A plantation co-operative maps its own blocks for tree counts and crop health. Its fields have no runway, only clearings between palms, so the crew needs a VTOL fixed-wing mapping drone: one that rises and lands vertically and covers ground on a wing. The co-operative's training workshop will build and repair the aircraft. It has plain machines and buys in some work, but has no room for wet laminating. The crew drives out in a pickup and rigs the aircraft beside it.

It carries two cameras at once, both looking straight down. Each has a 1/4-20 socket on top:

- mapping camera: 72 x 96 x 34 mm, with a lens 56 mm across and 31 mm long; 560 g
- multispectral camera: 60 x 78 x 48 mm, with lenses inside a 43 mm circle, 10 mm long; 520 g

| Need | Target or limit |
|---|---|
| Number built | 60 a year |
| Payload, cameras included | 1.5 kg |
| Take-off mass | 14 kg at most |
| Span | 2.8 m at most |
| Longest piece when packed | 1.5 m |
| Rigging | one person, hand tools, 15 minutes |
| Best endurance, still air, no reserve | 2.8 h with three minutes of hover, drawing 360 W in cruise |
| Survey flight | 1.5 h, a fifth of the charge left |
| Survey speed | 27 m/s at most, and 15% or more above the stall |
| Lift in hover | 1.6 times the weight, for gusts |
| Turns and gusts | 3 g without damage |
| Touchdown | 0.5 m/s, possibly on one foot |
| Supply | 44.4 V nominal, as on the workshop's test bench |
| Weather | 5 to 40 °C, strong sun, dew and drizzle |

**Design reasoning**

**Two ways of flying, two sets of propellers**

I start from hover, because it sets the power. At the 14 kg limit the aircraft weighs 137 N, and 1.6 times that is 220 N of lift. In cruise a wing with a lift-to-drag ratio near 12 needs only about 11 N of thrust.

Could one set of propellers do both, on tilting mounts? A 16 x 5.4 inch propeller suits hover, but at 9,000 rpm its pitch advances only 0.137 m x 150/s = 20.6 m/s, too slow to pull at 22 m/s. A tail-sitter needs no tilting, but it stands upright in the wind. An 8 m/s gust on 0.5 m² of wing pushes with about 24 N at 0.9 m, or 21 N m. Fourteen kilograms on feet 0.3 m apart resist with only 20.6 N m, so it would need a wide stance at the tail, which adds drag and mass.

I choose four fixed lift rotors and a separate nose propeller. The rotors stand on two booms under the wing, 345 mm either side of the centre and 664 mm apart fore and aft. The front ones are rated at 60 N each, the rear ones at 55. They lean 8° outward: about 30 N of hover thrust gives 4 N sideways, which at 332 mm makes 1.4 N m of yaw, twice the rotor's own drag torque.

**Wing and tail**

I expect 12.1 kg with the cameras, and 12.5 kg at full payload. A span of 2.5 m with a chord from 246 mm at the centre line to about 160 mm near the tip gives 0.50 m². At a lift coefficient of 1.12 and 12.1 kg it stalls at 18.6 m/s, so I survey at 24 m/s. The tail is a V of two panels, 42° above level. A fin with two tailplanes would be a third panel to make and rig.

Laminate is ruled out. Sixty aircraft a year justify simple moulds, so wing skins and fuselage halves are vacuum-formed ABS, 1.1 mm thick. Thicker wing skins would resist buckling, but 0.4 mm more over 1 m² adds 0.4 kg. I bond three stringers under the upper skin and one over the lower.

Tubes take the bending. Half the lift at 3 g is 184 N at about 0.53 m. Less 27 N m of relief from wing, boom and drives, that leaves 70 N m at the centre. The 18 x 1.5 mm joiner has a section modulus of 296 mm³, so it sees 235 MPa; 7075-T6 yields near 500. ABS grows more than aluminium, so each wing's spar is bonded only at the boom rib and slides through the others. Plywood ribs are laser-cut. Small parts with double curves are sintered in PA12, which needs no tooling.

**Arms that come off by hand**

The wings slide off the joiners, the tail panels off their rods, and the four arms unplug from the booms. A front arm, 25 x 1 mm in 6061, takes 60 N x 207 mm = 12.4 N m at its inner end. With a modulus of 435 mm³ that is 29 MPa.

A plain clamp would hold the arm's angle by friction alone and leave its wires to be plugged by hand. Instead a ferrule seats on a cone of 20° half-angle, and its tip bears deep in the socket, so the two share the moment as a couple. An M32 x 1.5 collar draws it home and two ball plungers click into its 24 flutes. The connector mates inside. Each corner has its key at a different angle, so an arm stands upright only in its own socket. Ferrules, collars and boom roots are turned from 6061.

**Lift drives**

The balance point should lie at x 434, 32 mm ahead of the rotors' centre. At 12 kg each front rotor carries 32 N and each rear one 27 N. I estimate 0.70 and 0.55 N m. A 260 rpm/V outrunner in ball bearings drives each propeller directly. Behind, 0.8 N m rated and 1.1 peak are enough: even at 13.1 kg, 1.6 times the load takes 0.55 x 13.1/12 x 1.6 = 0.96 N m. In front that peak would be only 1.51 times the load at 12.5 kg, and with 0.6 kg more, 1.6 times the load takes 0.70 x 13.1/12 x 1.6 = 1.22 N m. So the front motors are 3 mm taller and 40 g heavier each, and give 1.0 rated and 1.35 peak. Their 60 N takes 0.70 x 60/32 = 1.31 N m. A milled saddle joins motor and arm, so the printed pod only fairs them. The controller hangs under the saddle with its fins in open air: 16 W lost at 0.5 W/K is a rise of 32 K.

**A nose propeller close to the grass**

The shaft stands 174 mm above the floor. A 16 inch propeller would reach 203 mm, so I take 330 mm across, which leaves 9 mm before the legs give under the weight. The blades fold, and a spring on each pivot keeps them back for landing. An 11 g blade at 9,000 rpm, with its centre of mass 82 mm out, pulls 800 N. I estimate 570 MPa in the 3 mm pivot, hence class 12.9 shoulder screws.

Cruise at 24 m/s needs about 0.45 N m against the motor's 0.8 rated and 1.5 peak. The firewall has ribs 20 mm deep, so that the drive rocks well above its 150 Hz running speed.

The control surfaces are cedar on fabric hinges, turned through equal 14 mm arms. I estimate 0.1 N m of air load at 30 m/s; the servos give 0.5 rated, through steel gears and an output ball bearing.

**Packs, cameras and leads**

Two 22.2 V, 25 Ah packs in series give 44.4 V and 1,110 Wh. They weigh 4.4 kg, so they lie one on the other ahead of the wing's spar, under a canopy with a quarter-turn latch. The cameras hang behind them from a plywood plate on four rubber mounts, over ports of 62 and 58 mm.

Heavy leads run in pairs along the fuselage walls to a power board with bolted main terminals. From there 12 AWG goes to each wing and 14 AWG through the booms. Each wing's feed and the nose motor's leave the board through a slow 60 A fuse of their own, as the 150 A main fuse is too large to protect 12 AWG. A wing's two motors peak at 66.5 A, 1.11 times the rating, which a slow fuse carries for longer than any gust. The wing plugs mate as the wing slides on. Slack in the wing lets a boom down far enough to part its connectors. Two silicone hoses join the pitot tube to its sensor behind a screwed hatch.

**Legs**

The front legs are one bow of 3 mm spring steel, bolted through a printed frame that passes the load round the packs into both walls. At 12.5 kg and 0.5 m/s one foot must absorb 1.56 J, while the rotors still carry the weight. With an estimated 26 N/mm that means 285 N. At 111 mm from the clamp, on a 32 x 3 mm section, the stress is about 660 MPa. If the whole moment reached the screw holes, 10 mm further in, the 23 mm of width left there would see 1,000 MPa. Hardened spring steel yields near 1,200.

**Order of work**

Frames, ledges and harness go into the right fuselage half before the left closes it. Each wing is built on its tubes and closed with the upper skin. Booms and arms are wired on the bench. Power board and cameras go in from the belly, the autopilot and radios through the rear hatch, the packs last. The same openings serve repairs, and a boom comes off by four screws.

**Check against the brief**

- Number built: not shown. Six formed skins and halves an aircraft make 360 a year, about seven a week, which simple moulds can give. The workshop's hours for the other pieces have to be worked out; not costed.
- Payload: to be tested at 1.5 kg, of which the cameras take 1.08.
- Mass: to be tested. I expect 12.5 kg fully loaded, perhaps 0.6 kg more, so the first aircraft must be weighed.
- Span: met, 2.5 m.
- Packed length: met; the fuselage is longest at 1.30 m.
- Rigging: to be tested. Four collars, four lock screws, and two tail leads plugged by hand.
- Best endurance: missed by about a minute on paper. At 12 kg, 2.75 h at 360 W plus 110 Wh of hover would take 1,100 Wh of 1,110. But the stronger front motors add 80 g and the feed fuses 36 g, and power grows with mass to the power 1.5, so the flight takes 1,116 Wh. Cruise alone draws 365 W, 5 W over the target. About 45 g have to come out elsewhere to win back the minute, and all 116 g to win back the 360 W, besides whatever the lift motors' four fuses will weigh; where has to be worked out, and the model doesn't have that saving yet. With the possible 0.6 kg more, the packs last only about 2.6 h. To be tested.
- Survey flight: 1.5 h at 436 W plus hover takes 766 Wh and leaves 31%; to be tested.
- Survey speed: 24 m/s, 27% above the calculated stall of 18.9 m/s at 12.5 kg; to be tested.
- Hover lift: holds by calculation in mild air, but isn't shown at 40 °C; thrust and torque must be tested. The front rotors carry more than half, so they set the limit. Even with the possible 0.6 kg more, at 13.1 kg, each carries 32 x 13.1/12 = 35 N, and its 60 N is 1.71 times that. Its motor then peaks at 1.35 / 0.76 = 1.77 times its load. At 40 °C the air is 8% thinner, so 9,000 rpm give only about 55 N, or 1.57 times. The motor has the torque to turn faster, but the speed it reaches on nearly empty packs has to be worked out. A front and a rear motor can draw 36.5 + 30 = 66.5 A through a wing plug rated at 60 A, and through an XT60 socket on the board. That is too much for the plug's rating: both need stronger contacts, or their makers' word that they bear such peaks, before release. Their heating must be tested too.
- 3 g: the joiner holds by calculation; skin buckling to be tested.
- Touchdown: the bow holds by calculation on one front foot; its stiffness and a landing on the tail leg are to be tested.
- Supply: met, 44.4 V.
- Weather: to be tested, above all ABS in strong sun and drizzle at the vents.

There are weak spots, and four of them can hurt someone. With less than 9 mm under an open blade, the nose motor is run up with the nose lifted. Nobody may hold it there: it needs a stand that straps it down, and the motor is started from the transmitter with everyone clear. That stand isn't in the model yet and has to be drawn before the first run-up. The rear discs reach about 6 mm over the trailing edge, though about 30 mm above it. All five motors at peak would draw about 169 A through a slow 150 A fuse, 1.13 times its rating. A blown main fuse drops the aircraft, so the autopilot throttles the nose motor to keep all five below 150 A, which slows the change to wing flight. With the lift motors at their peak of 133 A, that leaves the nose motor about 15 A; cruise takes 11. A blown wing fuse stops both lift motors on its side and drops the aircraft in hover too, so it must be tested at 66.5 A in the heat of a closed fuselage. A short can still set a lift motor's branch alight. Two lift motors share each wing's 60 A fuse, which is too large for their 14 AWG, so every lift motor needs a smaller slow fuse where its thinner wires begin, behind the wing plug. It must carry the peak, 36.5 A in front and 30 A behind, and protect its wire. Its rating, its place in the closed wing and a way to change it have to be worked out.

The model below doesn't have the lift motors' four fuses yet. They hold up its release, and so do the contacts that must carry each wing's 66.5 A.

design.py (build123d, millimetres) builds the pieces and their assembly, and ends with product, the parts list, where each made piece names the folder of its shop programs. Its other words: bodies: what moves as one, the first standing still; joins: how the copies of a body hold; joints: a tree, each at 0 in the pose drawn; holds_by: the pair that keeps a setting, or hand, or load; stops: copies that meet at the end of a range; loops: pins that close a linkage; springs: their two ends; cables: drawn only; order: each copy with the way it comes from, and how far; show: about six seconds of the product at work; flexes: a piece that bends as the hinge; bends: pressed aside as the other moves; yearly: how many are made in a year; spec: the ratings, loads, sizes and flows of such a product; drives: what moves each axis; tools: tool points with their payload; balances: it walks, flies, swims or balances. Part 1 of 5:

FILE: design.py
"""VTOL mapping drone: four lift rotors on two booms, a folding nose propeller, a high wing and a V-tail."""

import math
from bisect import bisect
from collections import namedtuple
from functools import cache
from itertools import pairwise

from build123d import *


# x runs from nose to tail, y toward the right wing.

SIDES = LEFT, RIGHT = -1, 1
BOND = 0.15  # glue line
SEAM = 0.4  # gap round a hatch
RIM = 0.08  # half the glue line between two half shells
PLY, RIB = 3, 2  # frames and trays; ribs
SLOT_PLAY = 0.2  # tabs in slots
INSERT_D, INSERT_L = 4, 4  # M3 heat-set insert
M3_CLEAR, M4_CLEAR, M3_HEAD_ROOM, M4_SINK, DOWEL = 3.4, 4.5, 6, 9, 3
PRESS = 0.02  # dowel holes are reamed this much under size
LEAD_IN = 0.5  # on tubes that are plugged in by hand

# Fuselage: x, half width, belly, back, fullness
HULL = [(48, 20, 154, 194, 2), (75, 33, 140, 209, 2), (108, 46, 128, 227, 2.1), (160, 58, 118, 249, 2.3), (215, 66, 114, 265, 2.4),
        (275, 71, 113, 275, 2.5), (370, 73, 114, 277, 2.5), (490, 73, 118, 273, 2.5), (620, 68, 124, 265, 2.4), (760, 58, 132, 254, 2.3),
        (900, 46, 143, 240, 2.2), (1040, 34, 154, 226, 2.1), (1160, 26, 163, 215, 2.1), (1260, 19, 169, 205, 2), (1306, 14, 172, 199, 2)]
HULL_WALL, LINING, HULL_STATIONS = 1.1, 1.3, 27  # the lining is where bonded parts begin
HULL_DRAFT = 0.04  # the halves lean toward the seam to leave their tools
COWL_X, SHELL_X, SHELL_END, TAIL_END = 55, 108, 1298, 1310
Opening = namedtuple("Opening", "x0 x1 z0 z1 radius out")  # side view: the long edge runs from (x0, z0) to (x1, z1); out is up or down
CANOPY = Opening(161, 363, 220, 245, 12, 1)
HATCH = Opening(682, 880, 238, 219, 9, 1)
BELLY = Opening(396, 666, 203, 203, 14, -1)
LEG_WINDOW = Opening(247, 291, 119, 119, 9, -1)
SKID_WINDOW = Opening(1166, 1226, 170, 170, 9, -1)
LEDGE, LEDGE_T = 5.5, 1.5
VENT_X, VENT_Z, VENT_PITCH, VENTS, VENT_W, VENT_RISE = 251, 173, 12.5, 5, 3, 9
HATCH_SCREWS = [(690, 137), (871, 133)]  # x, degrees round from the keel
BELLY_SCREWS = [(450, 91), (600, 91)]
COWL_SCREWS = [(102, 40)]
PAD_D, PAD_UP, PAD_DOWN = 8, 0.3, 1.8
LATCH_X, LATCH_FIN, LATCH_REACH, LATCH_HUB, LATCH_CAM, LATCH_TURN = 346, 14, 19, -3, (-4.25, -7.4), 90
CAM_R, CAM_W, CAM_TAIL, NOTCH, LEAF, LEAF_X, LEAF_SPAN, LEAF_PRESS = 7, 11, 10.5, 0.8, (1.2, 36), -7.4, 30, 0.1  # the latch's detent
DOME_X, DOME_D, DOME_TOP = 500, 40, 290
LEAD_X, WHIP_X, ANTENNA_X, AERIAL_Y, ANTENNA_TIP = 466, 620, 833, 8, 46
BUTTON_AT = (1080, 95)  # arming button on the right side, well behind the rotors
BACKING, BUTT = (24, 1), 0.2  # strips bonded behind the seam of the halves, and the gap at their ends

# Inside the fuselage
FIREWALL_X, STOP_X, FRONT_X, REAR_X, BAY_X, CONE_X = 124, 194, 387.5, 671.5, 890, 1050
FIREWALL_RIB, FIREWALL_HUB, FIREWALL_FOOT = (4, 20), 10, 30  # ribs: thickness, depth; radius of their hub; width of their feet on the shell
STOP_TOP, STOP_EARS, TRAY_Z, TRAY_W, TRAY_TONGUE, TAB = 165, 143, 125, 60, (163, 40), 16
PACK, PACK_X, PACK_R = (186, 84, 59), 200.5, 10
STRAP_X, STRAP_W = (234, 340), 20
PACK_Z = [TRAY_Z + PLY + (k + 0.5) * PACK[2] for k in (0, 1)]
PACK_PLUG, PLUG_NOSE, PLUG_UP, POLE_PITCH = (20, 18, 34), (8, 14, 30), 8, 16  # each pack has its socket in its front face
GATE_X, GATE_EAR, GATE_LUG = STOP_X + PLY + SLOT_PLAY, (49, 214, 226), (44, 4)  # ears: half width and heights; lugs: inner face and cheeks
FUSE, FUSE_AT, FUSE_PITCH, FUSE_BASE = (56, 18, 14), (281, -59.5, 200), 20, 4
CHEEK_Y, CHEEK_Z, CHEEK_TAB_Z = 46, 205, 219
DECK_X, DECK_Z, DECK_W = (438, 640), 203, 88
CLEATS = [(x, s * 39) for x in (458, 630) for s in SIDES]
DAMPERS = [(x, s * 25) for x in (DECK_X[0] + 10, DECK_X[1] - 10) for s in SIDES]
DAMPER_H = 8
SENSOR_Z = DECK_Z - DAMPER_H - PLY
CAMERA_X, IMAGER_X, CAMERA_PORT, IMAGER_PORT, CAMERA_LEAD_X = 505, 592, 62, 58, 552
PILOT_X, PILOT, PAD_T = 738, (56, 66, 14), 4
PILOT_PADS = [(PILOT_X + a * 20, s * 24) for a in SIDES for s in SIDES]
SHELF_Z, RADIO_X, RADIO, AERIAL_WAY_X, ANTENNA_STEM, ANTENNA_SEAT = 180, 809, (62, 36, 15), 853, (6.35, 9), 4.5
GNSS_Z, GNSS, RECEIVER_X, RECEIVER, PATCH = 163, (64, 45, 14), 692, (24, 34, 10), (32, 11)
COMPASS_X, COMPASS = 875, (20, 20, 8)
CRUISE_ESC = (32, 58, 18)
CAMERA, IMAGER = (72, 96, 34), (60, 78, 48)
BOARD, BOARD_R, BOARD_T, BOARD_Z, POST_H = (88, 108), 3, 1.6, 187, 6
BOARD_X = FRONT_X + PLY + POST_H
POSTS = [(s * 40, z) for s in SIDES for z in (138, 201)]
LEAD_WAY = (55, 163)  # y, z of the ways beside the packs
TERMINALS, TERMINAL, LUG = [(16, 152), (16, 170)], (12, 6, 8), (11, 1.5, 20)  # y, z of plus and minus; diameter, height, hole; width, thickness, reach
FEEDS, XT60_PITCH, XT60_HOLE = [(-24, 186), (24, 186), (-24, 148)], 7.2, 4.5  # y, z of the sockets for both wings and the cruise controller
OUTLETS = [(y, 201) for y in (-27, 0, 27)]  # y, z of the plugs for servos, autopilot and cameras
FEED_FUSE, FEED_PIN, FEED_FUSES = (41, 12, 13), (30, 3), [(-21.5, 233), (21.5, 233), (0, 219)]  # one for each feed: size; pitch and diameter of its pins; y, z

# Undercarriage
LEG_X, LEG_Z, LEG_W, LEG_T, LEG_R = 269, 111, 32, 3, 25
LEG_RUNS = [(26, LEG_W, 32), (63.5, 18, 30), (61, 13, 0)]  # length, width at its end, bend that follows
LEG_SCREWS = [(a * 9, s * 12) for a in SIDES for s in SIDES]
LEG_PLATE, LEG_PLATE_Z = (28, 34, 5), 119  # tapped plate inside the leg block
LEG_FRAME, LEG_FRAME_Z, LEG_WEB = (245, 318), (145, 222), 2  # its ends; solid up to the first height, a channel up to the second
FOOT_D, FOOT_L = 12, 34
FOOT_TANG = 14  # the bow's width where it enters a foot
TANG_PLAY = 0.6  # painted plate in a sintered slot, filled by the glue
SKID_TOP, SKID_TIP, SKID_TANG, SKID_Z, SKID_T = (1186, 1219), (1245, 1263), (1188, 1216), 162, 5

# Wing and tail panel: leading and trailing edge at the centre line and their sweep, depth above and below the chord, slopes of the trailing wedge
Panel = namedtuple("Panel", "le le_sweep te te_sweep up down up_slope down_slope")
WING = Panel(376, 0.011, 622, -0.061, 0.088, 0.04, 0.175, 0.025)
TAIL = Panel(1115, 0.36, 1288, 0.18, 0.053, 0.053, 0.095, 0.095)
EDGE, WEDGE, FLAP, HINGE_GAP, FLAP_BEVEL, FLAP_PLAY = 0.8, 42, 33, 0.5, 4.2, 1
WING_Z, INCIDENCE, ROOT_Y, TIP_Y, SKIN = 224, 2, 85, 1160, 1.1
WING_ROOM = SKIN + 0.19
WING_TIP = [(TIP_Y, 0, 1), (1180, 2, 0.98), (1200, 9, 0.93), (1218, 21, 0.82), (1232, 38, 0.64), (1243, 64, 0.42), (1250, 104, 0.2)]  # y, nose set back, thinning
LAMP_EDGE = [(370, 1190), (392, 1190), (414, 1173), (430, 1173), (450, 1195), (450, 1270), (370, 1270)]
LAMP_X, LAMP_Z = 420, 4
FAIRING = [(50, 15), (62, 8), (73, 2.6), (ROOT_Y - 0.2, 0)]  # y, swell
FAIRING_EDGE = 56  # its upper edge ends blunt at this y and is filled
SPAR_X, PIN_X, SPAR_Z = 440, 520, 4.6
JOINER, SLEEVE, SPAR = (18, 1.5), (20, 0.9), (14, 0.8)  # tubes: diameter, wall
PIN, PIN_SLEEVE = (8, 1), (10, 0.9)
JOINER_Y, SLEEVE_Y, PIN_Y, BUSH_L = 380, 610, 190, 24
RIB_Y = [ROOT_Y, 212, 470, 590, 735, 870, 1005, 1145]
DOUBLER_X, SLEEVE_DOUBLED, SPAR_DOUBLED = (410, 453), (2, 3), (6, 7)  # ends; the ribs that have one on each face
REAR_SPAR, REAR_SPAR_Y, ROOT_RIB_TAIL = 5.5, (ROOT_Y + 4, 1149), 22
STRINGER, STRINGER_Y, STRINGER_SHARES = (3, 6), (ROOT_Y + RIB + 0.5, RIB_Y[4] + RIB + 0.5), (0.38, 0.52, 0.66)  # section, ends, places along the chord
STRINGERS = [(share, 1) for share in STRINGER_SHARES] + [(STRINGER_SHARES[0], -1)]
NOSE_STRIP, NOSE_SPANS = (14, 1.3), [(ROOT_Y + RIB + BUTT, 430), (430 + BUTT, 782), (798, RIB_Y[-1] - BUTT)]  # behind the skins' seam: depth, wall; ends
WIRE_X, NOSE_WIRE_X, WIRE_WAY, CONNECTOR, SOCKET_FRAME, FLOAT = 482, 418, (26, 9), (36, 10), (41, 15), 0.5
SERVO_JOIN, SERVO_JOIN_AT = (20, 8, 4), (495, 762, 4)  # in-line connector of an aileron servo
LOCK_X, LOCK_Y, LOCK_W, TONGUE, LOCK_SEAT = 409, 98, 22, (12, 8), -4
PITOT_Y, PITOT_Z, PITOT_OUT, PITOT_W = 790, 1.5, 50, 10
PITOT_STEM, PITOT_SEATS, PITOT_END = 6, (-2, 18), 21  # M6 x 0.75; its shoulder, nut and end, counted from the leading edge
NIPPLE, NIPPLE_PITCH, HOSE, HOSE_R = (1.9, 5), 3.4, (3.2, 0.8), 10  # diameter, length; silicone hose: diameter, wall, bend
AIRSPEED, AIRSPEED_Y, AIRSPEED_Z, AIRSPEED_EAR = (13, 16, 8), 808, -1, (20, 1.5)  # the sensor, its inner face and underside; its screw from that face, and the ear's thickness
PITOT_HATCH, PITOT_HATCH_AT, PITOT_LEDGE, PITOT_SCREWS = (28, 62), (416.5, 807), 2.2, [(409.5, 780.5), (409.5, 833.5)]  # in the lower skin
TAIL_Z, TAIL_ANGLE, TAIL_ROOT, TAIL_SKIN = 178, 42, 12, 1
TAIL_TIP = [(296, 0, 1), (306, 3, 0.93), (315, 9, 0.76), (322, 17, 0.5), (326, 26, 0.22)]
TAIL_RODS = [(1178, 8, 2), (1238, 6, 1)]  # x, diameter, wall
TAIL_SLEEVES, SLEEVE_START, JIG_BOND = [(10, 8.05), (8, 6.1)], 33, 0.4  # diameter, reamed bore; rods and sleeves are bonded in one jig
ROD_SPAN, TAIL_WIRE_X, TAIL_WIRE_WAY, TAIL_LOCK, TAIL_LOCK_SEAT = (7, 92), 1208, 9, 80, -6.4
TAIL_SOCKET, TAIL_PLUG = (6, 16, 24.5), (4.9, 30, 42)  # diameter and ends along the span
# Control surface: its panel, ends and horn along the span, servo ahead of the hinge, its height and lean, pushrod, travel
Control = namedtuple("Control", "panel y0 y1 horn reach height lean rod travel")
AILERON = Control(WING, 646, 1212, 812, 52, 1.2, 4.5, 35, 20)
RUDDERVATOR = Control(TAIL, 52, 288, 152, 40, -0.3, 2, 22, 25)
HORN, CLEVIS_L, TAPE_W, TAPE_T = 14, 15, 14, 0.25
SERVO_X, SERVO_Y, SERVO_T, SERVO_LUGS = (-23, 7), (-33, -4), 10, [(-26.5, -18), (10.5, -18)]  # 10 mm wing servo, from its output shaft
SERVO_TUNNEL = (12, 7)  # lets the lead's plug through
COVER, COVER_AT, COVER_T, COVER_Z = (45, 44), (-8, -14), 1, -5.3
COVER_SCREWS = [(x, COVER_AT[1] + s * 17) for x, _ in SERVO_LUGS for s in SIDES]

# Booms and lift rotors
BOOM_Y, BOOM_Z, BOOM_X, ARM = 345, 216, (375, 604), (25, 1)
MOTOR_X, CANT, ROTOR_ANGLES = (134, 798), 8, (152, 20, 40, 66)
BOOM_D, BOOM_BORE, NECK_D, NECK_L, NECK_END = 32, 22, 26, 6, 28  # the root swells under the wing
WING_SEAT = [(379.1, 223.8), (399, 216.5), (412, 216.5), (440, 214.4), (485, 214.4), (520, 216.5), (550, 216.5), (565, 217.3), (602.4, 217.3)]  # x, z of the root's top
SEAT_R, BOOM_RIB_W, BOOM_PAD, BOOM_SCREW_Y, BOOM_SEAT, BOOM_INSERT_Z = 5, 26, (11, BOOM_D), 8.2, 11.5, 8
BOOM_PADS = [(x, WING_SEAT[1][1]) for x in (406, 542)]  # x, z of the hard points
DRAIN_X, BOOM_JOIN, BOOM_JOIN_X, BOOM_JOIN_Z = (392, WIRE_X, 572), (26, 14, 7), (438, 518), 210.2  # drains in the root's keel; the in-line connectors that lie in it
COAX_JOIN, COAX_JOIN_AT = (3.6, 14), (562, -6, 210.5)  # in-line connector of the boom's antenna
CORES = [(3, "red", -1.55, -1.2), (3, "black", 1.55, -1.2), (1.3, "white", -0.7, 1.2), (1.3, "brown", 0.7, 1.2)]  # to each lift motor: plus, minus, throttle and its return; diameter, place across and up
PLUG_D, PLUG_BORE, PLUG_FLAT, PLUG_SEAT, PLUG_FACE, PLUG_SQUARE = 14, 14.2, 6.4, 4, 17, (9.6, 3)  # counted from the collar's mouth
HOLDER_D, HOLDER_FLANGE, HOLDER_TAIL, HOLDER_WAY, HOLDER_SCREW = 17.6, (-0.6, 1), (-8, 0.8), -1.4, (-3.8, 125)  # tail: end, top; height of the leads; screw: place, degrees from the top
KEY_ANGLES, FERRULE_PIN_AT, FERRULE_PIN_HOLE = (0, 90, 180, 270), 37, 3.1  # each corner has its own angle: an arm stands upright in no other
RING, RING_AT, RING_GROOVE, RING_ROOT = (29.5, 1.5), 10, 2, 29.65  # greased O-ring, squeezed 12%, that seals the knurled collar and brakes it
PLUNGER, PLUNGER_AT, PLUNGER_BALL = (4, 4.2, 0.6), 3.8, (3, 0.8)  # ball plunger: diameter, length, collar; its ball and stroke
FLUTES, FLUTE_D, FLUTE_R, FLUTE_END, SKIRT = 24, 4, 17.3, 6.3, (33.4, 6.6)  # in the collar's skirt: count, cutter, radius at their bottom, end; the skirt's bore and end
STUB_X, STUB_Z, STUB_DROOP, STUB_L, STUB_STEM = 590, 197, 22, 55, 4
COLLAR_D, COLLAR_L, COLLAR_THREAD, COLLAR_PITCH, RELIEF = 37, 40, 32, 1.5, 4
SOCKET_L, SOCKET_THREAD, SLEEVE_D, SOCKET_BORE, SOCKET_PLAY, CONE_D, CONE_ANGLE = 30, 17, 31.8, 23, 0.06, 27, 20
FLANGE_D, FLANGE, FERRULE_TIP, FERRULE_BORE, FERRULE_SPIGOT, KEY_AT = 29.6, (30.5, 33.5), 1.5, 18.4, 22, 21.5  # the flange stands clear of the socket, so the cone bears
POD = [(-77, 2.5, -2.5, 2.5, 2), (-72, 7.5, -6.5, 6.5, 2), (-55, 17, -12, 11.5, 2.1), (-30, 28, -17.5, 16, 2.3), (-5, 35, -21, 18.5, 2.5),
       (15, 33.5, -20.5, 18.5, 2.5), (32, 23, -17, 16.5, 2.3), (46, 14.6, -14.2, 14.2, 2), (52, 13.7, -13.7, 13.7, 2)]
POD_WALL, POD_MOUTH = 1.1, 62
ESC, ESC_X, ESC_SINK, ESC_FINS, ESC_HOLES = (65, 35, 10), -12.5, (50, 28, 8), 9, 59  # lift controller and its heat sink, under the motor
ESC_PLUG, ESC_PLUG_X, PHASE_PLUG, PHASE_PLUG_AT = (12, 24), 38, (20, 7, 13), (-8, 22, 3)  # in-line connectors in the end of the arm and beside the controller
POD_COVER, POD_SPLIT, POD_SEAT = (-60, 38.5), -7, -8.6
POD_SCREWS = [(x, s * y) for x, y in ((-28, 22), (19, 26)) for s in SIDES]
SADDLE_X, SADDLE_W, SADDLE_Z, SADDLE_POCKET = (-16, 25), 31, (1, 16), 27.6
SADDLE_BOSS, SADDLE_BORE, ARM_END, ARM_PIN_X, ARM_PIN_HOLE = [(SADDLE_W, 30), (28, 38)], 25.1, 21, 27, 3.1  # the socket round the arm: diameter and end of each step
BEAK, BEAK_Z, BEAK_SEAT, BEAK_SCREWS = (-46, 14), 6, 3, [(-30, s * 4.5) for s in SIDES]  # the saddle's front, which carries the pod: its end and width there, top, screws
MOTOR_D, MOTOR_H, MOTOR_PCD, SADDLE_WEB = 60, (23, 20), 30, 3  # lift motor base: 4 x M3 on a 30 circle; the front motors are taller
PROP_HUB, PROP_SCREWS, PROP_PLATE = (22, 6), 12, (20, 2)  # propeller hub: 4 pilot, 2 x M3 at 12
LIFT_BLADE = [(7, 16, 0, 5), (30, 26, 13, 3.8), (55, 42, 19, 3.4), (80, 45, 16, 3), (115, 38, 12, 2.4), (150, 30, 9, 1.8), (180, 22, 8, 1.4), (203, 12, 7, 0.9)]  # radius, chord, pitch, thickness

# Cruise drive
SHAFT_Z, SHAFT_D, SHAFT_X = 174, 6, 20
SPINNER_X, SPINNER_D, SPINNER_SEAT, DRIVER_X = 10, 46, 15, 54
PLATE_T, PLATE_STEP, HUB_D, DRIVE_PIN, DRIVE_PIN_R = 1.5, (41, 2), 16, 2, 5.5
YOKE_BORE, YOKE_PIN_HOLE, PIVOT_HOLE, FORK_RELIEF = 6.05, 2.1, 3.1, 3
YOKE_X, YOKE_T, YOKE_W, YOKE_R, PIVOT_R, FORK_W, HEEL = 33, 10, 15, 31.5, 27, 8.2, 5  # the forks take the usual 8 mm blade root with its 3 mm hole
YOKE_ANGLE, FOLD, BLADE_ROOT = 3, 65, (10, 3.6)
SPRING_WIRE, SPRING_R, SPRING_PITCH, SPRING_TURNS, SPRING_FREE, HOOK_R, HOOK_X = 0.7, 3.75, 0.8, 6, -64, 1, (-8, 8.5)
PIVOT, PIVOT_THREAD = (3, 25), (2.5, 5)  # shoulder screw: its plain shoulder runs through bush, both cheeks and blade
SPRING_BUSH, SPRING_FLANGE = (5.8, PIVOT[1] + 0.1 - YOKE_W), (8.5, 0.8)
CRUISE_BLADE = [(7, 9, 0, 6.6), (22, 15, 26, 5), (44, 26, 30, 4), (70, 28, 23, 3.2), (96, 24, 18, 2.5), (119, 18, 15.5, 1.8), (138, 9, 14, 1)]  # from the pivot; opened, it clears the ground
CRUISE_D, CRUISE_L, CRUISE_PCD, CROSS_R, CROSS_W, CROSS_T = 50, 55, 30, 32, 18, 5  # cruise motor base: 4 x M4 on a 30 circle
CRUISE_X = FIREWALL_X - CROSS_T

# Frames of the wing, the tail panels and the four arms: front left, front right, rear left, rear right
WING_AT = Pos(SPAR_X, 0, WING_Z) * Rot(0, INCIDENCE, 0) * Pos(-SPAR_X, 0, 0)
TAIL_AT = {s: Pos(0, 0, TAIL_Z) * Rot(s * TAIL_ANGLE, 0, 0) for s in SIDES}
CORNERS = [(end, s) for end in (0, 1) for s in SIDES]
POD_AT = [Pos(MOTOR_X[end], s * BOOM_Y, BOOM_Z) * Rot(-s * CANT, 0, 0) * Rot(0, 0, 180 * end) for end, s in CORNERS]
SOCKET_AT = [Location(Plane((BOOM_X[end], s * BOOM_Y, BOOM_Z), x_dir=(0, 0, 1), z_dir=(2 * end - 1, 0, 0))) for end, s in CORNERS]
COLLAR_AT = [at * Rot(0, 0, a) for at, a in zip(SOCKET_AT, KEY_ANGLES)]
PLUNGERS_AT = [at * Rot(0, 0, 90 * s) * Pos(SLEEVE_D / 2, 0, PLUNGER_AT) * Rot(0, 90, 0) for at in SOCKET_AT for s in SIDES]
HOLDER_SCREW_AT = Rot(0, 0, HOLDER_SCREW[1]) * Pos(NECK_D / 2, 0, HOLDER_SCREW[0]) * Rot(0, 90, 0)  # in a socket's frame
BOOM_AT = [Location(Plane((0, s * BOOM_Y, BOOM_Z), x_dir=(0, 0, 1), z_dir=(1, 0, 0))) for s in SIDES]  # z along the boom, counted like x
PADS_IN_WING = [WING_AT.inverse() * Pos(x, 0, z) for x, z in BOOM_PADS]
MOTOR_AT = [at * Pos(0, 0, SADDLE_Z[1]) for at in POD_AT]
ROTOR_AT = [at * Rot(0, 0, angle) for at, angle in zip(MOTOR_AT, ROTOR_ANGLES)]
PROP_AT = [at * Pos(0, 0, MOTOR_H[end]) for at, (end, _) in zip(ROTOR_AT, CORNERS)]
ARM_L = [abs(MOTOR_X[end] - BOOM_X[end]) - FLANGE[1] - ARM_END for end in (0, 1)]
PITOT_X = WING.le + WING.le_sweep * PITOT_Y
AIRSPEED_X = PITOT_X + PITOT_END + NIPPLE[1] + HOSE_R + NIPPLE_PITCH / 2
SHAFT_AT = Location(Plane((0, 0, SHAFT_Z), x_dir=(0, 1, 0), z_dir=(1, 0, 0)))  # z along the shaft, counted like x
YOKE_AT = SHAFT_AT * Rot(0, 0, YOKE_ANGLE)
PIVOT_AT = [YOKE_AT * Rot(0, 0, a) * Pos(PIVOT_R, 0, YOKE_X) for a in (180, 0)]
CONTROLS = [(c, s) for c in (AILERON, RUDDERVATOR) for s in SIDES]


# ---------------------------------------------------------------- shapes that several pieces are cut from

def spot(at, x=0, y=0, z=0):
    return (at * Pos(x, y, z)).position


def way(at, x=0, y=0, z=0):
    return (spot(at, x, y, z) - at.position).normalized()


def brick(x0, x1, y0, y1, z0, z1):
    return Solid.make_box(x1 - x0, y1 - y0, z1 - z0, Plane((x0, y0, z0)))


def peg(d, a, b):
    a, b = Vector(a), Vector(b)
    return Solid.make_cylinder(d / 2, (b - a).length, Plane(a, z_dir=b - a))


def lofted(wires, ruled=False):
    return Solid(Shell([*Shell.make_loft(wires, ruled).faces(), Face(wires[0]), Face(wires[-1])])).fix()


def row_at(rows, x):
    """The row at x, on curves that pass through the given rows and never overshoot them."""
    k = min(max(bisect([r[0] for r in rows], x) - 1, 0), len(rows) - 2)

    def rate(i):
        return [(v - u) / (rows[i + 1][0] - rows[i][0]) for u, v in zip(rows[i], rows[i + 1])]

    def slope(i):
        if i in (0, len(rows) - 1):
            return rate(min(i, len(rows) - 2))
        return [2 * p * q / (p + q) if p * q > 0 else 0 for p, q in zip(rate(i - 1), rate(i))]

    h = rows[k + 1][0] - rows[k][0]
    t = (x - rows[k][0]) / h
    return [(1 + 2 * t) * (1 - t) ** 2 * a + t * (1 - t) ** 2 * h * p + t * t * (3 - 2 * t) * b + t * t * (t - 1) * h * q
            for a, b, p, q in zip(rows[k], rows[k + 1], slope(k), slope(k + 1))]


def oval(rows, x, inset=0, draft=0):
    """The section at x, inset from the outside. Its halves lean by draft toward the plane of symmetry."""
    _, half, z0, z1, n = row_at(rows, x)
    wall = [inset * math.hypot(1, (q - p) / 2) for p, q in zip(row_at(rows, x - 1), row_at(rows, x + 1))]
    half, z0, z1 = half - wall[1], z0 + wall[2], z1 - wall[3]
    edges = []
    for side in SIDES:
        points = []
        for k in range(13):
            c, s = math.cos(k * math.pi / 12), math.sin(k * math.pi / 12)
            r = (abs(c) ** n + abs(s) ** n) ** (-1 / n)
            points.append(Vector(x, side * half * r * s, (z0 + z1) / 2 - ((z1 - z0) / 2 - draft * half * r * s) * r * c))
        step = half * math.pi / 12
        edges.append(Edge.make_spline(points, [Vector(0, side, draft) * step, Vector(0, -side, draft) * step], parameters=list(range(13)), scale=False))
    return Wire(edges)


def body(rows, x0, x1, count, inset=0, draft=0):
    return lofted([oval(rows, x0 + (x1 - x0) * k / (count - 1), inset, draft) for k in range(count)])


@cache
def hull(inset=0):
    return body(HULL, HULL[0][0], HULL[-1][0], HULL_STATIONS, inset, HULL_DRAFT)


@cache
def hull_between(x0, x1, inset=0):
    return (hull(inset) & brick(x0, x1, -100, 100, 0, 400)).solid()


def hull_section(x, inset=LINING):
    """What a frame at x fills, drawn in y and z."""
    face = hull_between(x, x + PLY, inset).faces().filter_by(Plane.YZ).sort_by(SortBy.AREA)[0]
    return Plane.YZ.offset(face.center().X).to_local_coords(face)


@cache
def on_hull(x, angle=180, y=0):
    """The skin at x, that many degrees round from the keel, with z along its normal."""
    _, _, z0, z1, _ = row_at(HULL, x)
    out = Vector(0, math.sin(math.radians(angle)), -math.cos(math.radians(angle)))
    start = Vector(x, y, (z0 + z1) / 2)
    point, normal = max(hull().find_intersection_points(Axis(start, out)), key=lambda hit: (hit[0] - start).dot(out))
    return Location(Plane(point, x_dir=Vector(1, 0, 0) - normal * normal.X, z_dir=normal))


def studs(screws):
    return [on_hull(x, s * angle) for x, angle in screws for s in SIDES]


def belly_skin():
    return on_hull(ANTENNA_X, 0, AERIAL_Y).position.Z


def latch_at():
    return Pos(LATCH_X, 0, on_hull(LATCH_X, 180, 1).position.Z)


def opening(o, grow=0):
    """An opening of the fuselage as seen from the side."""
    with BuildSketch(Plane.XZ) as outline:
        far = o.z0 + o.out * 120
        Polygon(*[(o.x0, o.z0), (o.x1, o.z1), (o.x1, far), (o.x0, far)][::o.out], align=None)
        fillet(outline.vertices(), o.radius)
        if grow:
            offset(amount=grow)
    return outline.sketch


def nose_x(panel, y):
    return panel.le + panel.le_sweep * y


def tail_x(panel, y):
    return panel.te + panel.te_sweep * y


def foil(panel, y, inset=0, back=0, thin=1, sharp=False):
    """The aerofoil at y: a round nose, a crest at 30%, and a straight trailing wedge. A negative inset swells it."""
    le, te = nose_x(panel, y) + back, tail_x(panel, y)
    chord = te - le
    wedge = min(WEDGE, 0.4 * chord)
    stop = max(inset, 2 * (inset + 0.15 - EDGE * thin) / ((panel.up_slope + panel.down_slope) * thin)) if inset > 0 else inset
    edges, ends = [], []
    for up, depth, slope in ((1, panel.up, panel.up_slope), (-1, panel.down, panel.down_slope)):
        high, slope = depth * chord * thin - inset, slope * thin
        rise = max(EDGE * thin, 0.5) - (inset if inset > 0 else 0.4 * inset)
        stop = (0.02 - rise) / slope if sharp else stop
        crest, knee, end = Vector(le + 0.3 * chord, y, up * high), Vector(te - wedge, y, up * (rise + slope * wedge)), Vector(te - stop, y, up * (rise + slope * stop))
        pull = (knee.X - crest.X) / 3
        nose, even = le + max(inset, 1.2 * inset), max(inset, 0) * (0.08 - depth) * 35  # keep the wall even round a slim nose
        edges += [Edge.make_bezier((nose, y, 0), (nose + even + 0.002 * chord, y, up * (0.5 * high - 0.4 * inset)), (le + 0.12 * chord + inset, y, up * high), crest),
                  Edge.make_bezier(crest, crest + Vector(pull, 0, 0), knee + Vector(-pull, 0, up * pull * slope), knee), Edge.make_line(knee, end)]
        ends.append(end)
    return Wire([*edges, Edge.make_line(*ends)])


@cache
def aerofoil(panel, y0, y1, inset=0, sharp=False):
    return lofted([foil(panel, y, inset, sharp=sharp) for y in (y0, y1)], ruled=True)


def rib_blank(y, width, inset=WING_ROOM, tail=FLAP + HINGE_GAP + REAR_SPAR + BOND):
    """The wing's room at y, ending that far from the trailing edge, drawn out straight and centred on y = 0."""
    blank = Solid.extrude(Face(foil(WING, y, inset)), (0, width, 0)).translate((0, -y - width / 2, 0))
    return (blank & brick(0, tail_x(WING, y) - tail, -width, width, -30, 30)).solid()


def sweep_of(panel):
    return math.atan(panel.te_sweep)


def hinge_at(c, y, side=RIGHT):
    """On the hinge line at y, in the panel's frame: x aft and square to it, z up."""
    return Pos(tail_x(c.panel, y) - FLAP, side * y, EDGE + FLAP * c.panel.up_slope) * Rot(0, 0, -side * math.degrees(sweep_of(c.panel)))


def servo_at(c, side=RIGHT):
    """On the servo's output shaft, in the panel's frame."""
    hinge = hinge_at(c, c.horn, side)
    return hinge * Pos(-c.reach, 0, c.height - hinge.position.Z) * Rot(0, -c.lean, 0)


def panel_at(c, side):
    return WING_AT if c is AILERON else TAIL_AT[side]


def along_hinge(c, y0, y1):
    return (y1 - y0) / math.cos(sweep_of(c.panel))


def wedge_z(panel, x):
    """Upper and lower skin at x behind the hinge line, counted from that line."""
    x /= math.cos(sweep_of(panel))
    return -panel.up_slope * x, -2 * EDGE - panel.up_slope * FLAP - panel.down_slope * (FLAP - x)


def flap_room(c):
    return brick(-HINGE_GAP, 60, -FLAP_PLAY, along_hinge(c, c.y0, c.y1) + FLAP_PLAY, -30, 20).moved(hinge_at(c, c.y0))


def mirrored(piece):
    with BuildPart() as other:
        add(piece)
        mirror(about=Plane.XZ, mode=Mode.REPLACE)
    return other.part


def tube(size, length, lead_in=0):
    """Along z from 0."""
    with BuildPart() as piece:
        with BuildSketch():
            Circle(size[0] / 2)
            Circle(size[0] / 2 - size[1], mode=Mode.SUBTRACT)
        extrude(amount=length)
        if lead_in:
            chamfer(piece.edges().filter_by(GeomType.CIRCLE).group_by(SortBy.RADIUS)[-1], lead_in)
    return piece.part


def turned(profile):
    """A piece about z, from its (radius, z) profile."""
    with BuildPart() as piece:
        with BuildSketch(Plane.XZ):
            with BuildLine():
                Polyline(*profile, close=True)
            make_face()
        revolve(axis=Axis.Z)
    return piece.part


# ---------------------------------------------------------------- fuselage

def shell_drillings(side):
    """Place, direction and size of the holes that are drilled in a jig"""
    holes = [(spot(TAIL_AT[side], x, side * 45), way(TAIL_AT[side], y=-side), d, 34) for x, d in [(x, d + 0.5) for x, d, _ in TAIL_RODS] + [(TAIL_WIRE_X, 5)]]
    if side == RIGHT:
        seats = [(on_hull(LEAD_X, 180, AERIAL_Y), 3.5), (on_hull(WHIP_X, 180, AERIAL_Y), 4.1), (on_hull(*BUTTON_AT), 8.2)]
        holes += [(spot(at, z=1), way(at, z=-1), d, 6) for at, d in seats]
        holes.append((on_hull(ANTENNA_X, 0, AERIAL_Y).position - (0, 0, 2), Vector(0, 0, 1), 6.5, 8))
    return holes


def root_holes(play):
    """Sleeve, rear joiner and cable way, as seen from the side."""
    with BuildSketch(Plane.XZ) as holes:
        for x, d in ((SPAR_X, SLEEVE[0]), (PIN_X, PIN[0])):
            with Locations((spot(WING_AT, x, 0, SPAR_Z).X, spot(WING_AT, x, 0, SPAR_Z).Z)):
                Circle((d + play) / 2)
        with Locations((WIRE_X, spot(WING_AT, WIRE_X, 0, SPAR_Z).Z)):
            SlotOverall(CONNECTOR[0], CONNECTOR[1] + 2)
    return holes.sketch


def vents():
    with BuildSketch(Plane.XZ) as slots:
        with Locations(*[(VENT_X + k * VENT_PITCH + VENT_RISE / 2, VENT_Z + VENT_RISE / 2) for k in range(VENTS)]):
            SlotCenterToCenter(VENT_RISE * math.sqrt(2), VENT_W, rotation=45)
    return slots.sketch


def shell(side):
    with BuildPart() as half:
        add(hull() & brick(SHELL_X, SHELL_END, *sorted((side * RIM, side * 100)), 0, 400))
        add(hull(HULL_WALL), mode=Mode.SUBTRACT)
        for o in (CANOPY, HATCH, BELLY, LEG_WINDOW, SKID_WINDOW):
            extrude(opening(o), 100, both=True, mode=Mode.SUBTRACT)
        extrude(vents(), 100, both=True, mode=Mode.SUBTRACT)
        extrude(root_holes(0.4), 100, both=True, mode=Mode.SUBTRACT)
        add([peg(d, at, at + along * depth) for at, along, d, depth in shell_drillings(side)], mode=Mode.SUBTRACT)
    return half.part


def make_left_shell():
    return shell(LEFT)


def make_right_shell():
    return shell(RIGHT)


def pads(places):
    return [peg(PAD_D, spot(at, z=-PAD_DOWN), spot(at, z=PAD_UP)) for at in places]


def pad_holes(places):
    return [peg(M3_CLEAR, spot(at, z=-3), spot(at, z=1)) for at in places]


def bosses(places):
    return [peg(PAD_D + 2, spot(at, z=-PAD_DOWN), spot(at, z=-PAD_DOWN - INSERT_L - 2)) for at in places]


def boss_holes(places, play=0.8):
    return [Solid.make_cylinder(d / 2, h, Plane(at * Pos(0, 0, z))) for at in places for d, z, h in ((PAD_D + play, -PAD_DOWN, 3), (INSERT_D, -10, 10))]


def lid(o):
    with BuildPart() as piece:
        add(hull_between(o.x0 - 10, o.x1 + 10))
        extrude(opening(o, -SEAM), 100, both=True, mode=Mode.INTERSECT)
        add(hull(HULL_WALL), mode=Mode.SUBTRACT)
    return piece.part


def ledge(o, screws=()):
    """A frame bonded under the rim of an opening, on which its lid lies"""
    with BuildPart() as piece:
        add(hull_between(o.x0 - 10, o.x1 + 10, LINING))
        extrude(opening(o, LEDGE) - opening(o, -LEDGE), 100, both=True, mode=Mode.INTERSECT)
        add(hull(LINING + LEDGE_T), mode=Mode.SUBTRACT)
        if screws:
            add(bosses(studs(screws)))
            add(boss_holes(studs(screws)), mode=Mode.SUBTRACT)
    return piece.part


def latch_lugs():
    """Their faces stop the cam at both ends of its turn, and their slots hold the leaf"""
    with BuildPart() as lugs:
        add([brick(LEAF_X - 5, -CAM_W / 2 - 0.05, *sorted((s * 9, s * (LEAF[1] / 2 + 2))), LATCH_CAM[1], -1) for s in SIDES])
        add(brick(LEAF_X - 5, LEAF_X + 0.6, -LEAF_SPAN / 2, LEAF_SPAN / 2, LATCH_CAM[1], LATCH_CAM[0] + 0.5), mode=Mode.SUBTRACT)
        add(brick(LEAF_X - LEAF[0] - 0.1, LEAF_X + 0.1, -LEAF[1] / 2 - 0.2, LEAF[1] / 2 + 0.2, LATCH_CAM[1], LATCH_CAM[0] + 0.1), mode=Mode.SUBTRACT)
        add(hull_between(LATCH_X - 20, LATCH_X, HULL_WALL / 2).moved(latch_at().inverse()), mode=Mode.INTERSECT)
    return lugs.solids()


def make_canopy():
    with BuildPart() as canopy:
        add(lid(CANOPY))
        with BuildSketch(Plane.XZ):  # tongue
            front = Pos(CANOPY.x0, 0, on_hull(CANOPY.x0, 180, 1).position.Z) * Rot(0, -19, 0)
            Polygon(*[(spot(front, x, 0, z).X, spot(front, x, 0, z).Z) for x, z in ((1, -5.6), (13, -5.6), (13, -1.4), (8, -1.4), (8, -3.9), (1, -3.9))], align=None)
        extrude(amount=7, both=True)
        with Locations(latch_at() * Pos(0, 0, (PAD_UP - PAD_DOWN) / 2)):
            Cylinder(6.5, PAD_UP + PAD_DOWN)
            Cylinder(3.15, 6, mode=Mode.SUBTRACT)
        add([lug.moved(latch_at()) for lug in latch_lugs()])
    return canopy.part


def make_latch_knob():
    with BuildPart() as knob:
        with BuildSketch(Plane.XY.offset(PAD_UP)):
            Circle(6)
        extrude(amount=1.5)
        with BuildSketch(Plane.XZ):
            Polygon((-12, PAD_UP + 0.3), (11, PAD_UP + 0.3), (12, LATCH_FIN), (8, LATCH_FIN), (-12, 2.5), align=None)
        extrude(amount=2.5, both=True)
        with BuildSketch(Plane.XY.offset(PAD_UP)):  # stem with two flats
            Circle(3)
        extrude(amount=LATCH_HUB - PAD_UP)
        with BuildSketch(Plane.XY.offset(LATCH_HUB)):
            Circle(3)
            Rectangle(6, 4.6, mode=Mode.INTERSECT)
        extrude(amount=-2.4)
        add(peg(1.7, (0, 0, -6), (0, 0, 3)), mode=Mode.SUBTRACT)
    return knob.part


def make_latch_cam():
    with BuildPart() as cam:
        with BuildSketch(Plane.XY.offset(LATCH_CAM[0])):
            with Locations(((LATCH_REACH - CAM_W / 2) / 2, 0)):
                SlotOverall(LATCH_REACH + CAM_W / 2, CAM_W)
        extrude(amount=LATCH_CAM[1] - LATCH_CAM[0])
        chamfer(cam.edges().group_by(Axis.Z)[-1], 0.8)
        with BuildSketch(Plane.XY.offset(LATCH_CAM[0])):  # disc with a notch for shut and one for open, and the tail that stops it shut
            Circle(CAM_R)
            Rectangle(CAM_W / 2, CAM_TAIL, align=(Align.MAX, Align.MAX))
            with PolarLocations(CAM_R - NOTCH + 2.5, 2, 180 - LATCH_TURN, 2 * LATCH_TURN):
                Circle(2.5, mode=Mode.SUBTRACT)
        extrude(amount=LATCH_CAM[1] - LATCH_CAM[0])
        with BuildSketch(Plane.XY.offset(LATCH_HUB)):
            Circle(4.6)
        extrude(amount=-2)
        with BuildSketch(Plane.XY.offset(LATCH_HUB)):
            Circle(3.1)
            Rectangle(7, 4.8, mode=Mode.INTERSECT)
        extrude(amount=-2.6, mode=Mode.SUBTRACT)
        add(peg(2.4, (0, 0, -8), (0, 0, 0)), mode=Mode.SUBTRACT)
    return cam.part


def make_latch_leaf():  # presses 5 N on the cam between the notches
    nose = NOTCH - CAM_R + LEAF_PRESS - 1.5
    with BuildPart() as leaf:
        with BuildSketch(Plane.XY.offset(LATCH_CAM[1])):
            with Locations((LEAF_X, 0)):
                Rectangle(*LEAF, align=(Align.MAX, Align.CENTER))
            with Locations((nose, 0)):
                Circle(1.5)
        extrude(amount=LATCH_CAM[0] - LATCH_CAM[1])
    return leaf.part


def make_rear_hatch():
    with BuildPart() as hatch:
        add([lid(HATCH), *pads(studs(HATCH_SCREWS))])
        add(pad_holes(studs(HATCH_SCREWS)), mode=Mode.SUBTRACT)
    return hatch.part


def make_belly_cover():
    with BuildPart() as cover:
        add([lid(BELLY), *pads(studs(BELLY_SCREWS))])
        add(pad_holes(studs(BELLY_SCREWS)), mode=Mode.SUBTRACT)
        with BuildSketch(Plane.XY.offset(100)):  # lens ports
            for x, d in ((CAMERA_X, CAMERA_PORT), (IMAGER_X, IMAGER_PORT)):
                with Locations((x, 0)):
                    Circle(d / 2)
        extrude(amount=50, mode=Mode.SUBTRACT)
    return cover.part


def make_canopy_ledge():
    top, (reach, z0, z1), (inner, cheek) = latch_at().position.Z, GATE_EAR, GATE_LUG
    with BuildPart() as frame:
        add([ledge(CANOPY), brick(CANOPY.x1 - LEDGE + 0.2, CANOPY.x1 + LEDGE - 0.2, -15, 15, top + LATCH_CAM[0] + 0.05, top - 2.6)])  # strike for the latch
        for s in SIDES:  # slotted lugs for the battery gate
            add(hull_between(GATE_X - cheek, GATE_X + PLY + cheek, LINING + LEDGE_T / 2) & brick(0, 400, *sorted((s * inner, s * 80)), z0 - 2, z1 + 2))
        add(brick(GATE_X - SLOT_PLAY, GATE_X + PLY + SLOT_PLAY, -reach - 0.4, reach + 0.4, z0 - 3, z1 + 3), mode=Mode.SUBTRACT)
    return frame.part


def make_hatch_ledge():
    return ledge(HATCH, HATCH_SCREWS)


def make_belly_ledge():
    return ledge(BELLY, BELLY_SCREWS)


def make_cowl():
    with BuildPart() as cowl:
        add(hull_between(COWL_X, SHELL_X - SEAM))
        add(hull_between(COWL_X + 1.5, SHELL_X + 2, HULL_WALL), mode=Mode.SUBTRACT)
        add(pads(studs(COWL_SCREWS)))
        add([*pad_holes(studs(COWL_SCREWS)), peg(30, (COWL_X - 1, 0, SHAFT_Z), (COWL_X + 2, 0, SHAFT_Z))], mode=Mode.SUBTRACT)
        with BuildSketch(Plane.XY.offset(120)):  # cooling inlet under the chin
            with Locations((82, 0)):
                RectangleRounded(18, 28, 6)
        extrude(amount=30, mode=Mode.SUBTRACT)
    return cowl.part


def behind_seam(x0, x1, up):
    """The room of a backing strip along the back or the keel."""
    return brick(x0 + BUTT, x1 - BUTT, -BACKING[0] / 2, BACKING[0] / 2, *sorted((190, 190 + up * 100)))


def backing(x0, x1, up, bosses=(), holes=()):
    with BuildPart() as strip:
        add([behind_seam(x0, x1, up), *bosses])
        add(hull_between(x0, x1, LINING), mode=Mode.INTERSECT)
        add(hull(LINING + BACKING[1]) - bosses if bosses else hull(LINING + BACKING[1]), mode=Mode.SUBTRACT)
        if holes:
            add(holes, mode=Mode.SUBTRACT)
    return strip.part


def make_back_strip():
    seats = [on_hull(x, 180, AERIAL_Y) for x in (LEAD_X, WHIP_X)]
    return backing(FRONT_X + PLY, REAR_X, 1, holes=[peg(5, spot(at), spot(at, z=-5)) for at in seats])


def make_keel_strip():
    foot = Vector(ANTENNA_X, AERIAL_Y, belly_skin())
    return backing(REAR_X + PLY, BAY_X, -1, [peg(13, foot - (0, 0, 2), foot + (0, 0, ANTENNA_SEAT))], [peg(6.8, foot - (0, 0, 2), foot + (0, 0, 9))])


def make_upper_cone_strip():
    return backing(BAY_X + PLY, TAIL_RODS[0][0] - 7, 1)


def make_lower_cone_strip():
    return backing(BAY_X + PLY, SKID_WINDOW.x0 - 3, -1)


def make_firewall():
    """A flanged dish with two tongues behind the seam; the cowl slides over its lip. Four deep ribs lead from the motor's screws to feet on the shell"""
    back, (thick, deep) = FIREWALL_X + PLY, FIREWALL_RIB
    with BuildPart() as ribs:
        with BuildSketch(Plane.YZ.offset(FIREWALL_X)):
            with Locations((0, SHAFT_Z)):
                Circle(FIREWALL_HUB)
                with PolarLocations(0, 2, angular_range=180):
                    Rectangle(160, thick)
                with PolarLocations(CROSS_R, 4):
                    Circle(4.5)
        extrude(amount=PLY + deep)
    with BuildPart() as wall:
        add([brick(SHELL_X - 11, back, -80, 80, 100, 280), behind_seam(FIREWALL_X, CANOPY.x0 - LEDGE, 1), behind_seam(FIREWALL_X, STOP_X, -1),
             brick(back, back + deep, -80, 80, SHAFT_Z - FIREWALL_FOOT / 2, SHAFT_Z + FIREWALL_FOOT / 2)])
        add([hull_between(SHELL_X - 13, FIREWALL_X, LINING + LEDGE_T), hull_between(back, STOP_X, LINING + BACKING[1])], mode=Mode.SUBTRACT)
        add(ribs.part)
        add(hull_between(SHELL_X - 12, STOP_X, LINING), mode=Mode.INTERSECT)
        add(bosses(studs(COWL_SCREWS)))
        add(boss_holes(studs(COWL_SCREWS), 4.5), mode=Mode.SUBTRACT)
        with BuildSketch(Plane.YZ.offset(FIREWALL_X)):
            with Locations((0, SHAFT_Z)):
                Circle(7)
                with PolarLocations(30, 4, 45):
                    Circle(8)
        extrude(amount=PLY + deep, mode=Mode.SUBTRACT)
        with BuildSketch(Plane.YZ.offset(FIREWALL_X)):
            with Locations((0, SHAFT_Z)), PolarLocations(CROSS_R, 4):
                Circle(INSERT_D / 2)
        extrude(amount=8, mode=Mode.SUBTRACT)
    return wall.part


def make_tail_cap():
    _, half, z0, z1, _ = row_at(HULL, SHELL_END)
    with BuildPart() as cap:
        add(lofted([oval([(x, half * f, (z0 + z1 - (z1 - z0) * f) / 2, (z0 + z1 + (z1 - z0) * f) / 2, 2) for x in (0, 1)], 0).translate((SHELL_END + BOND + t * (TAIL_END - SHELL_END), 0, 0))
                    for t, f in ((0, 0.99), (0.35, 0.91), (0.65, 0.73), (0.88, 0.46), (1, 0.14))]))
        add(Solid.extrude(Face(oval(HULL, SHELL_END, LINING + 0.1, HULL_DRAFT)).translate((1, 0, 0)), (-6, 0, 0)))  # spigot
        add(peg(18, (SHELL_END - 6, 0, (z0 + z1) / 2), (SHELL_END + 6, 0, (z0 + z1) / 2)), mode=Mode.SUBTRACT)
    return cap.part


def tab_slots(places, upright=False):
    with BuildSketch() as slots:
        with Locations(*places):
            Rectangle(TAB + SLOT_PLAY, PLY + SLOT_PLAY, rotation=90 * upright)
    return slots.sketch


TRAY_TABS = [(s * 14, TRAY_Z + PLY / 2) for s in SIDES]
SHELF_TABS = [(s * 20, SHELF_Z + PLY / 2) for s in SIDES]
CHEEK_TABS = [(s * (CHEEK_Y + PLY / 2), CHEEK_TAB_Z) for s in SIDES]


def make_battery_stop():
    with BuildPart() as frame:
        with BuildSketch(Plane.YZ.offset(STOP_X)):
            with Locations((0, STOP_TOP)):
                RectangleRounded(PACK[1] - 2, 80, 4, align=(Align.CENTER, Align.MAX))
            with Locations((0, STOP_EARS)):
                Rectangle(200, 80, align=(Align.CENTER, Align.MAX))
            add(hull_section(STOP_X), mode=Mode.INTERSECT)
            with Locations((0, PACK_Z[0] + PLUG_UP)):
                RectangleRounded(PACK_PLUG[1] + 3, PACK_PLUG[2] + 3, 2, mode=Mode.SUBTRACT)
            with Locations((0, TRAY_Z + PLY / 2)):
                Rectangle(TRAY_TONGUE[1] + SLOT_PLAY, PLY + SLOT_PLAY, mode=Mode.SUBTRACT)
        extrude(amount=PLY)
    return frame.part

def make_battery_gate():  # drops in before the packs, and the canopy shuts it in; the upper plug goes through it
    (reach, z0, z1), foot, side = GATE_EAR, TRAY_Z + PLY, PACK[1] / 2 - 2
    half = [(TRAY_W / 2, foot), (side, foot + 16), (side, z0 - 8), (reach, z0), (reach, z1), (28, PACK_Z[1] + PACK[2] / 2 + 7)]
    with BuildPart() as gate:
        with BuildSketch(Plane.YZ.offset(GATE_X)):
            Polygon(*half, *[(-y, z) for y, z in reversed(half)], align=None)
            with Locations((0, PACK_Z[1] + PLUG_UP)):
                RectangleRounded(PACK_PLUG[1] + 3, PACK_PLUG[2] + 3, 2, mode=Mode.SUBTRACT)
            with Locations((0, PACK_Z[0] + PLUG_UP + (PACK_PLUG[2] + 3) / 2)):
                RectangleRounded(PACK_PLUG[1] + 3, 80, 2, align=(Align.CENTER, Align.MAX), mode=Mode.SUBTRACT)
        extrude(amount=PLY)
    return gate.part


def make_front_frame():
    with BuildPart() as frame:
        with BuildSketch(Plane.YZ.offset(FRONT_X)):
            add(hull_section(FRONT_X))
            add([tab_slots(TRAY_TABS), tab_slots(CHEEK_TABS, True)], mode=Mode.SUBTRACT)
            with Locations((0, 233)):
                RectangleRounded(72, 52, 16, mode=Mode.SUBTRACT)
            with Locations((0, 168)):
                RectangleRounded(62, 46, 8, mode=Mode.SUBTRACT)
            with Locations(*[(s * LEAD_WAY[0], LEAD_WAY[1]) for s in SIDES]):
                SlotOverall(32, 14, rotation=90, mode=Mode.SUBTRACT)
            with Locations(*POSTS):
                Circle(2.6, mode=Mode.SUBTRACT)
        extrude(amount=PLY)
    return frame.part


def make_rear_frame():
    with BuildPart() as frame:
        with BuildSketch(Plane.YZ.offset(REAR_X)):
            add(hull_section(REAR_X))
            add([tab_slots(SHELF_TABS), tab_slots(CHEEK_TABS, True)], mode=Mode.SUBTRACT)
            with Locations((0, 218)):
                RectangleRounded(76, 56, 18, mode=Mode.SUBTRACT)
            with Locations(*[(s * 45, GNSS_Z + 4) for s in SIDES]):
                SlotOverall(30, 14, rotation=90, mode=Mode.SUBTRACT)
        extrude(amount=PLY)
    return frame.part


def make_bay_frame():
    with BuildPart() as frame:
        with BuildSketch(Plane.YZ.offset(BAY_X)):
            add(hull_section(BAY_X))
            add(tab_slots(SHELF_TABS), mode=Mode.SUBTRACT)
            with Locations((0, 207)):
                SlotOverall(60, 36, mode=Mode.SUBTRACT)
            with Locations((0, 164)):
                SlotOverall(44, 18, mode=Mode.SUBTRACT)
        extrude(amount=PLY)
    return frame.part


def make_cone_frame():
    with BuildPart() as frame:
        with BuildSketch(Plane.YZ.offset(CONE_X)):
            add(hull_section(CONE_X))
            with Locations((0, 190)):
                Circle(23, mode=Mode.SUBTRACT)
            with Locations((0, 190)):  # notches for the backing strips
                band = Rectangle(BACKING[0] + 2 * BUTT, 200, mode=Mode.PRIVATE)
            add(band - hull_section(CONE_X, LINING + BACKING[1] + BUTT), mode=Mode.SUBTRACT)
        extrude(amount=PLY)
    return frame.part


def tabs(x0, x1, places):
    """A plate's tabs into the frames at both its ends."""
    with BuildSketch() as lugs:
        with Locations(*[(x, y) for x in (x0, x1) for y in places]):
            Rectangle(2 * PLY, TAB)
    return lugs.sketch


def make_battery_tray():
    x0, x1 = STOP_X + PLY, FRONT_X
    with BuildPart() as tray:
        with BuildSketch(Plane.XY.offset(TRAY_Z)):
            with Locations(((x0 + x1) / 2, 0)):
                Rectangle(x1 - x0, TRAY_W)
            with Locations(*[(x1, y) for y, _ in TRAY_TABS]):
                Rectangle(2 * PLY, TAB)
            with Locations((x0, 0)):  # through the stop, to carry the cruise controller
                Rectangle(x0 - TRAY_TONGUE[0], TRAY_TONGUE[1], align=(Align.MAX, Align.CENTER))
            with Locations(*[(x, s * 13) for x in (224, 356) for s in SIDES]):
                SlotOverall(34, 13, mode=Mode.SUBTRACT)
        extrude(amount=PLY)
    return tray.part


def make_avionics_tray():
    x0, x1 = REAR_X + PLY, BAY_X
    with BuildPart() as tray:
        with BuildSketch(Plane.XY.offset(SHELF_Z)):
            Polygon((x0, -46), (x1, -33), (x1, 33), (x0, 46), align=None)
            add(tabs(x0, x1, [y for y, _ in SHELF_TABS]))
            with Locations((AERIAL_WAY_X, 0)):
                SlotOverall(46, 13, rotation=90, mode=Mode.SUBTRACT)
            with Locations((PILOT_X, 0)):
                SlotOverall(54, 26, mode=Mode.SUBTRACT)
        extrude(amount=PLY)
    return tray.part


def make_side_plate():  # carries deck and frames on the joiners
    x0, x1 = FRONT_X + PLY, REAR_X
    with BuildPart() as plate:
        with BuildSketch(Plane.XZ):
            Polygon((x0, CHEEK_Z), (x1, CHEEK_Z), (x1, 232), (PIN_X, 246), (x0, 246), align=None)
            add(tabs(x0, x1, [CHEEK_TAB_Z]))
            with Locations(*[(x, DECK_Z + PLY + 7) for x, _ in CLEATS[::2]]):
                Rectangle(8 + SLOT_PLAY, 4 + SLOT_PLAY, mode=Mode.SUBTRACT)
            with Locations((577, 223)):
                SlotOverall(70, 17, mode=Mode.SUBTRACT)
        extrude(amount=PLY / 2, both=True)
        extrude(root_holes(BOND), PLY, both=True, mode=Mode.SUBTRACT)
    return plate.part


def make_cleat():
    reach = CHEEK_Y - CLEATS[1][1]
    with BuildPart() as cleat:
        add([brick(-6, 6, -5, reach, 0, 10), brick(-4, 4, reach, reach + PLY, 5, 9)])
        Cylinder(INSERT_D / 2, 20, mode=Mode.SUBTRACT)
    return cleat.part


def make_deck():
    with BuildPart() as deck:
        with BuildSketch(Plane.XY.offset(DECK_Z)):
            with Locations((sum(DECK_X) / 2, 0)):
                RectangleRounded(DECK_X[1] - DECK_X[0], DECK_W + 2, 4)
            with Locations(*CLEATS, *DAMPERS):
                Circle(M3_CLEAR / 2, mode=Mode.SUBTRACT)
            with Locations(*[(570, y) for y in (-26, 0, 26)], (CAMERA_X - 18, 0)):
                SlotOverall(84, 16, mode=Mode.SUBTRACT)
        extrude(amount=PLY)
    return deck.part


def make_sensor_plate():  # two 1/4-20 camera mounts
    with BuildPart() as plate:
        with BuildSketch(Plane.XY.offset(SENSOR_Z)):
            with Locations((sum(DECK_X) / 2, 0)):
                RectangleRounded(DECK_X[1] - DECK_X[0], 66, 6)
            with Locations(*DAMPERS):
                Circle(M3_CLEAR / 2, mode=Mode.SUBTRACT)
            with Locations((CAMERA_X, 0), (IMAGER_X, 0)):
                Circle(3.3, mode=Mode.SUBTRACT)
            with Locations((CAMERA_LEAD_X, 0)):
                SlotOverall(22, 16, mode=Mode.SUBTRACT)
        extrude(amount=PLY)
    return plate.part


def make_board_post():
    return turned([(1.15, -PLY), (2.2, -PLY), (2.5, 0.3 - PLY), (2.5, 0), (3.5, 0), (3.5, POST_H), (1.15, POST_H)])


def feed_pins(feed):
    """y, z of minus and plus."""
    return [(feed[0] + s * XT60_PITCH / 2, feed[1]) for s in SIDES]


def make_power_board():
    with BuildPart() as board:
        with BuildSketch():
            RectangleRounded(*BOARD, BOARD_R)
            for places, d in ((POSTS, 3.2), (TERMINALS, TERMINAL[2]), ([pin for feed in FEEDS for pin in feed_pins(feed)], XT60_HOLE),
                              ([(y + s * FEED_PIN[0] / 2, z) for y, z in FEED_FUSES for s in SIDES], FEED_PIN[1] + 0.1)):
                with Locations(*[(y, z - BOARD_Z) for y, z in places]):
                    Circle(d / 2, mode=Mode.SUBTRACT)
        extrude(amount=BOARD_T)
    return board.part


def make_damping_pad():
    with BuildPart() as pad:
        with BuildSketch():
            RectangleRounded(14, 14, 2)
        extrude(amount=PAD_T)
    return pad.part


def make_antenna_dome():
    with BuildPart() as dome:
        with BuildSketch(Plane.XY.offset(DOME_TOP)):
            with Locations((DOME_X, 0)):
                Circle(DOME_D / 2)
        extrude(amount=-24)
        fillet(dome.edges().sort_by(Axis.Z)[-1], 4)
        add(peg(7, (DOME_X - 26, AERIAL_Y, DOME_TOP - 10), (DOME_X - 14, AERIAL_Y, DOME_TOP - 10)))
        add([peg(DOME_D - 5, (DOME_X, 0, 260), (DOME_X, 0, DOME_TOP - 2)), peg(3.2, (DOME_X - 27, AERIAL_Y, DOME_TOP - 10), (DOME_X - 10, AERIAL_Y, DOME_TOP - 10))], mode=Mode.SUBTRACT)
        add(hull(-0.1), mode=Mode.SUBTRACT)
    return dome.part


def make_right_fairing():
    face = ROOT_Y - 0.2
    with BuildPart() as fairing:
        add(lofted([foil(WING, y, -swell) for y, swell in FAIRING]))
        add(Solid.extrude(Face(foil(WING, face, 1.6)), (0, -40, 0)).translate((0, -2.5, 0)), mode=Mode.SUBTRACT)
        with BuildSketch(Plane.XZ.offset(-face)):  # tongue for the wing lock
            with Locations((LOCK_X, SPAR_Z - 1)):
                Rectangle(*TONGUE)
        extrude(amount=face - LOCK_Y - 7)
        chamfer(fairing.edges().group_by(Axis.Y)[-1], 1)
        add([peg(5, (LOCK_X, LOCK_Y, -5), (LOCK_X, LOCK_Y, 9)), *[peg(d + BOND, (x, 0, SPAR_Z), (x, 90, SPAR_Z)) for x, d in ((SPAR_X, SLEEVE[0]), (PIN_X, PIN[0]))]], mode=Mode.SUBTRACT)
        with Locations((WIRE_X, face, SPAR_Z)):
            Box(SOCKET_FRAME[0] + BOND, 8, SOCKET_FRAME[1] + BOND, mode=Mode.SUBTRACT)
        add(hull_between(340, 660, -0.1).moved(WING_AT.inverse()), mode=Mode.SUBTRACT)
        add(brick(340, 660, 0, FAIRING_EDGE, -60, 60), mode=Mode.SUBTRACT)
    return fairing.part


def make_left_fairing():
    return mirrored(make_right_fairing())


def make_centre_sleeve():
    return tube(SLEEVE, 2 * ROOT_Y - 1)


def make_main_joiner():
    return tube(JOINER, 2 * JOINER_Y, LEAD_IN)


def make_rear_joiner():
    return tube(PIN, 2 * PIN_Y, LEAD_IN)
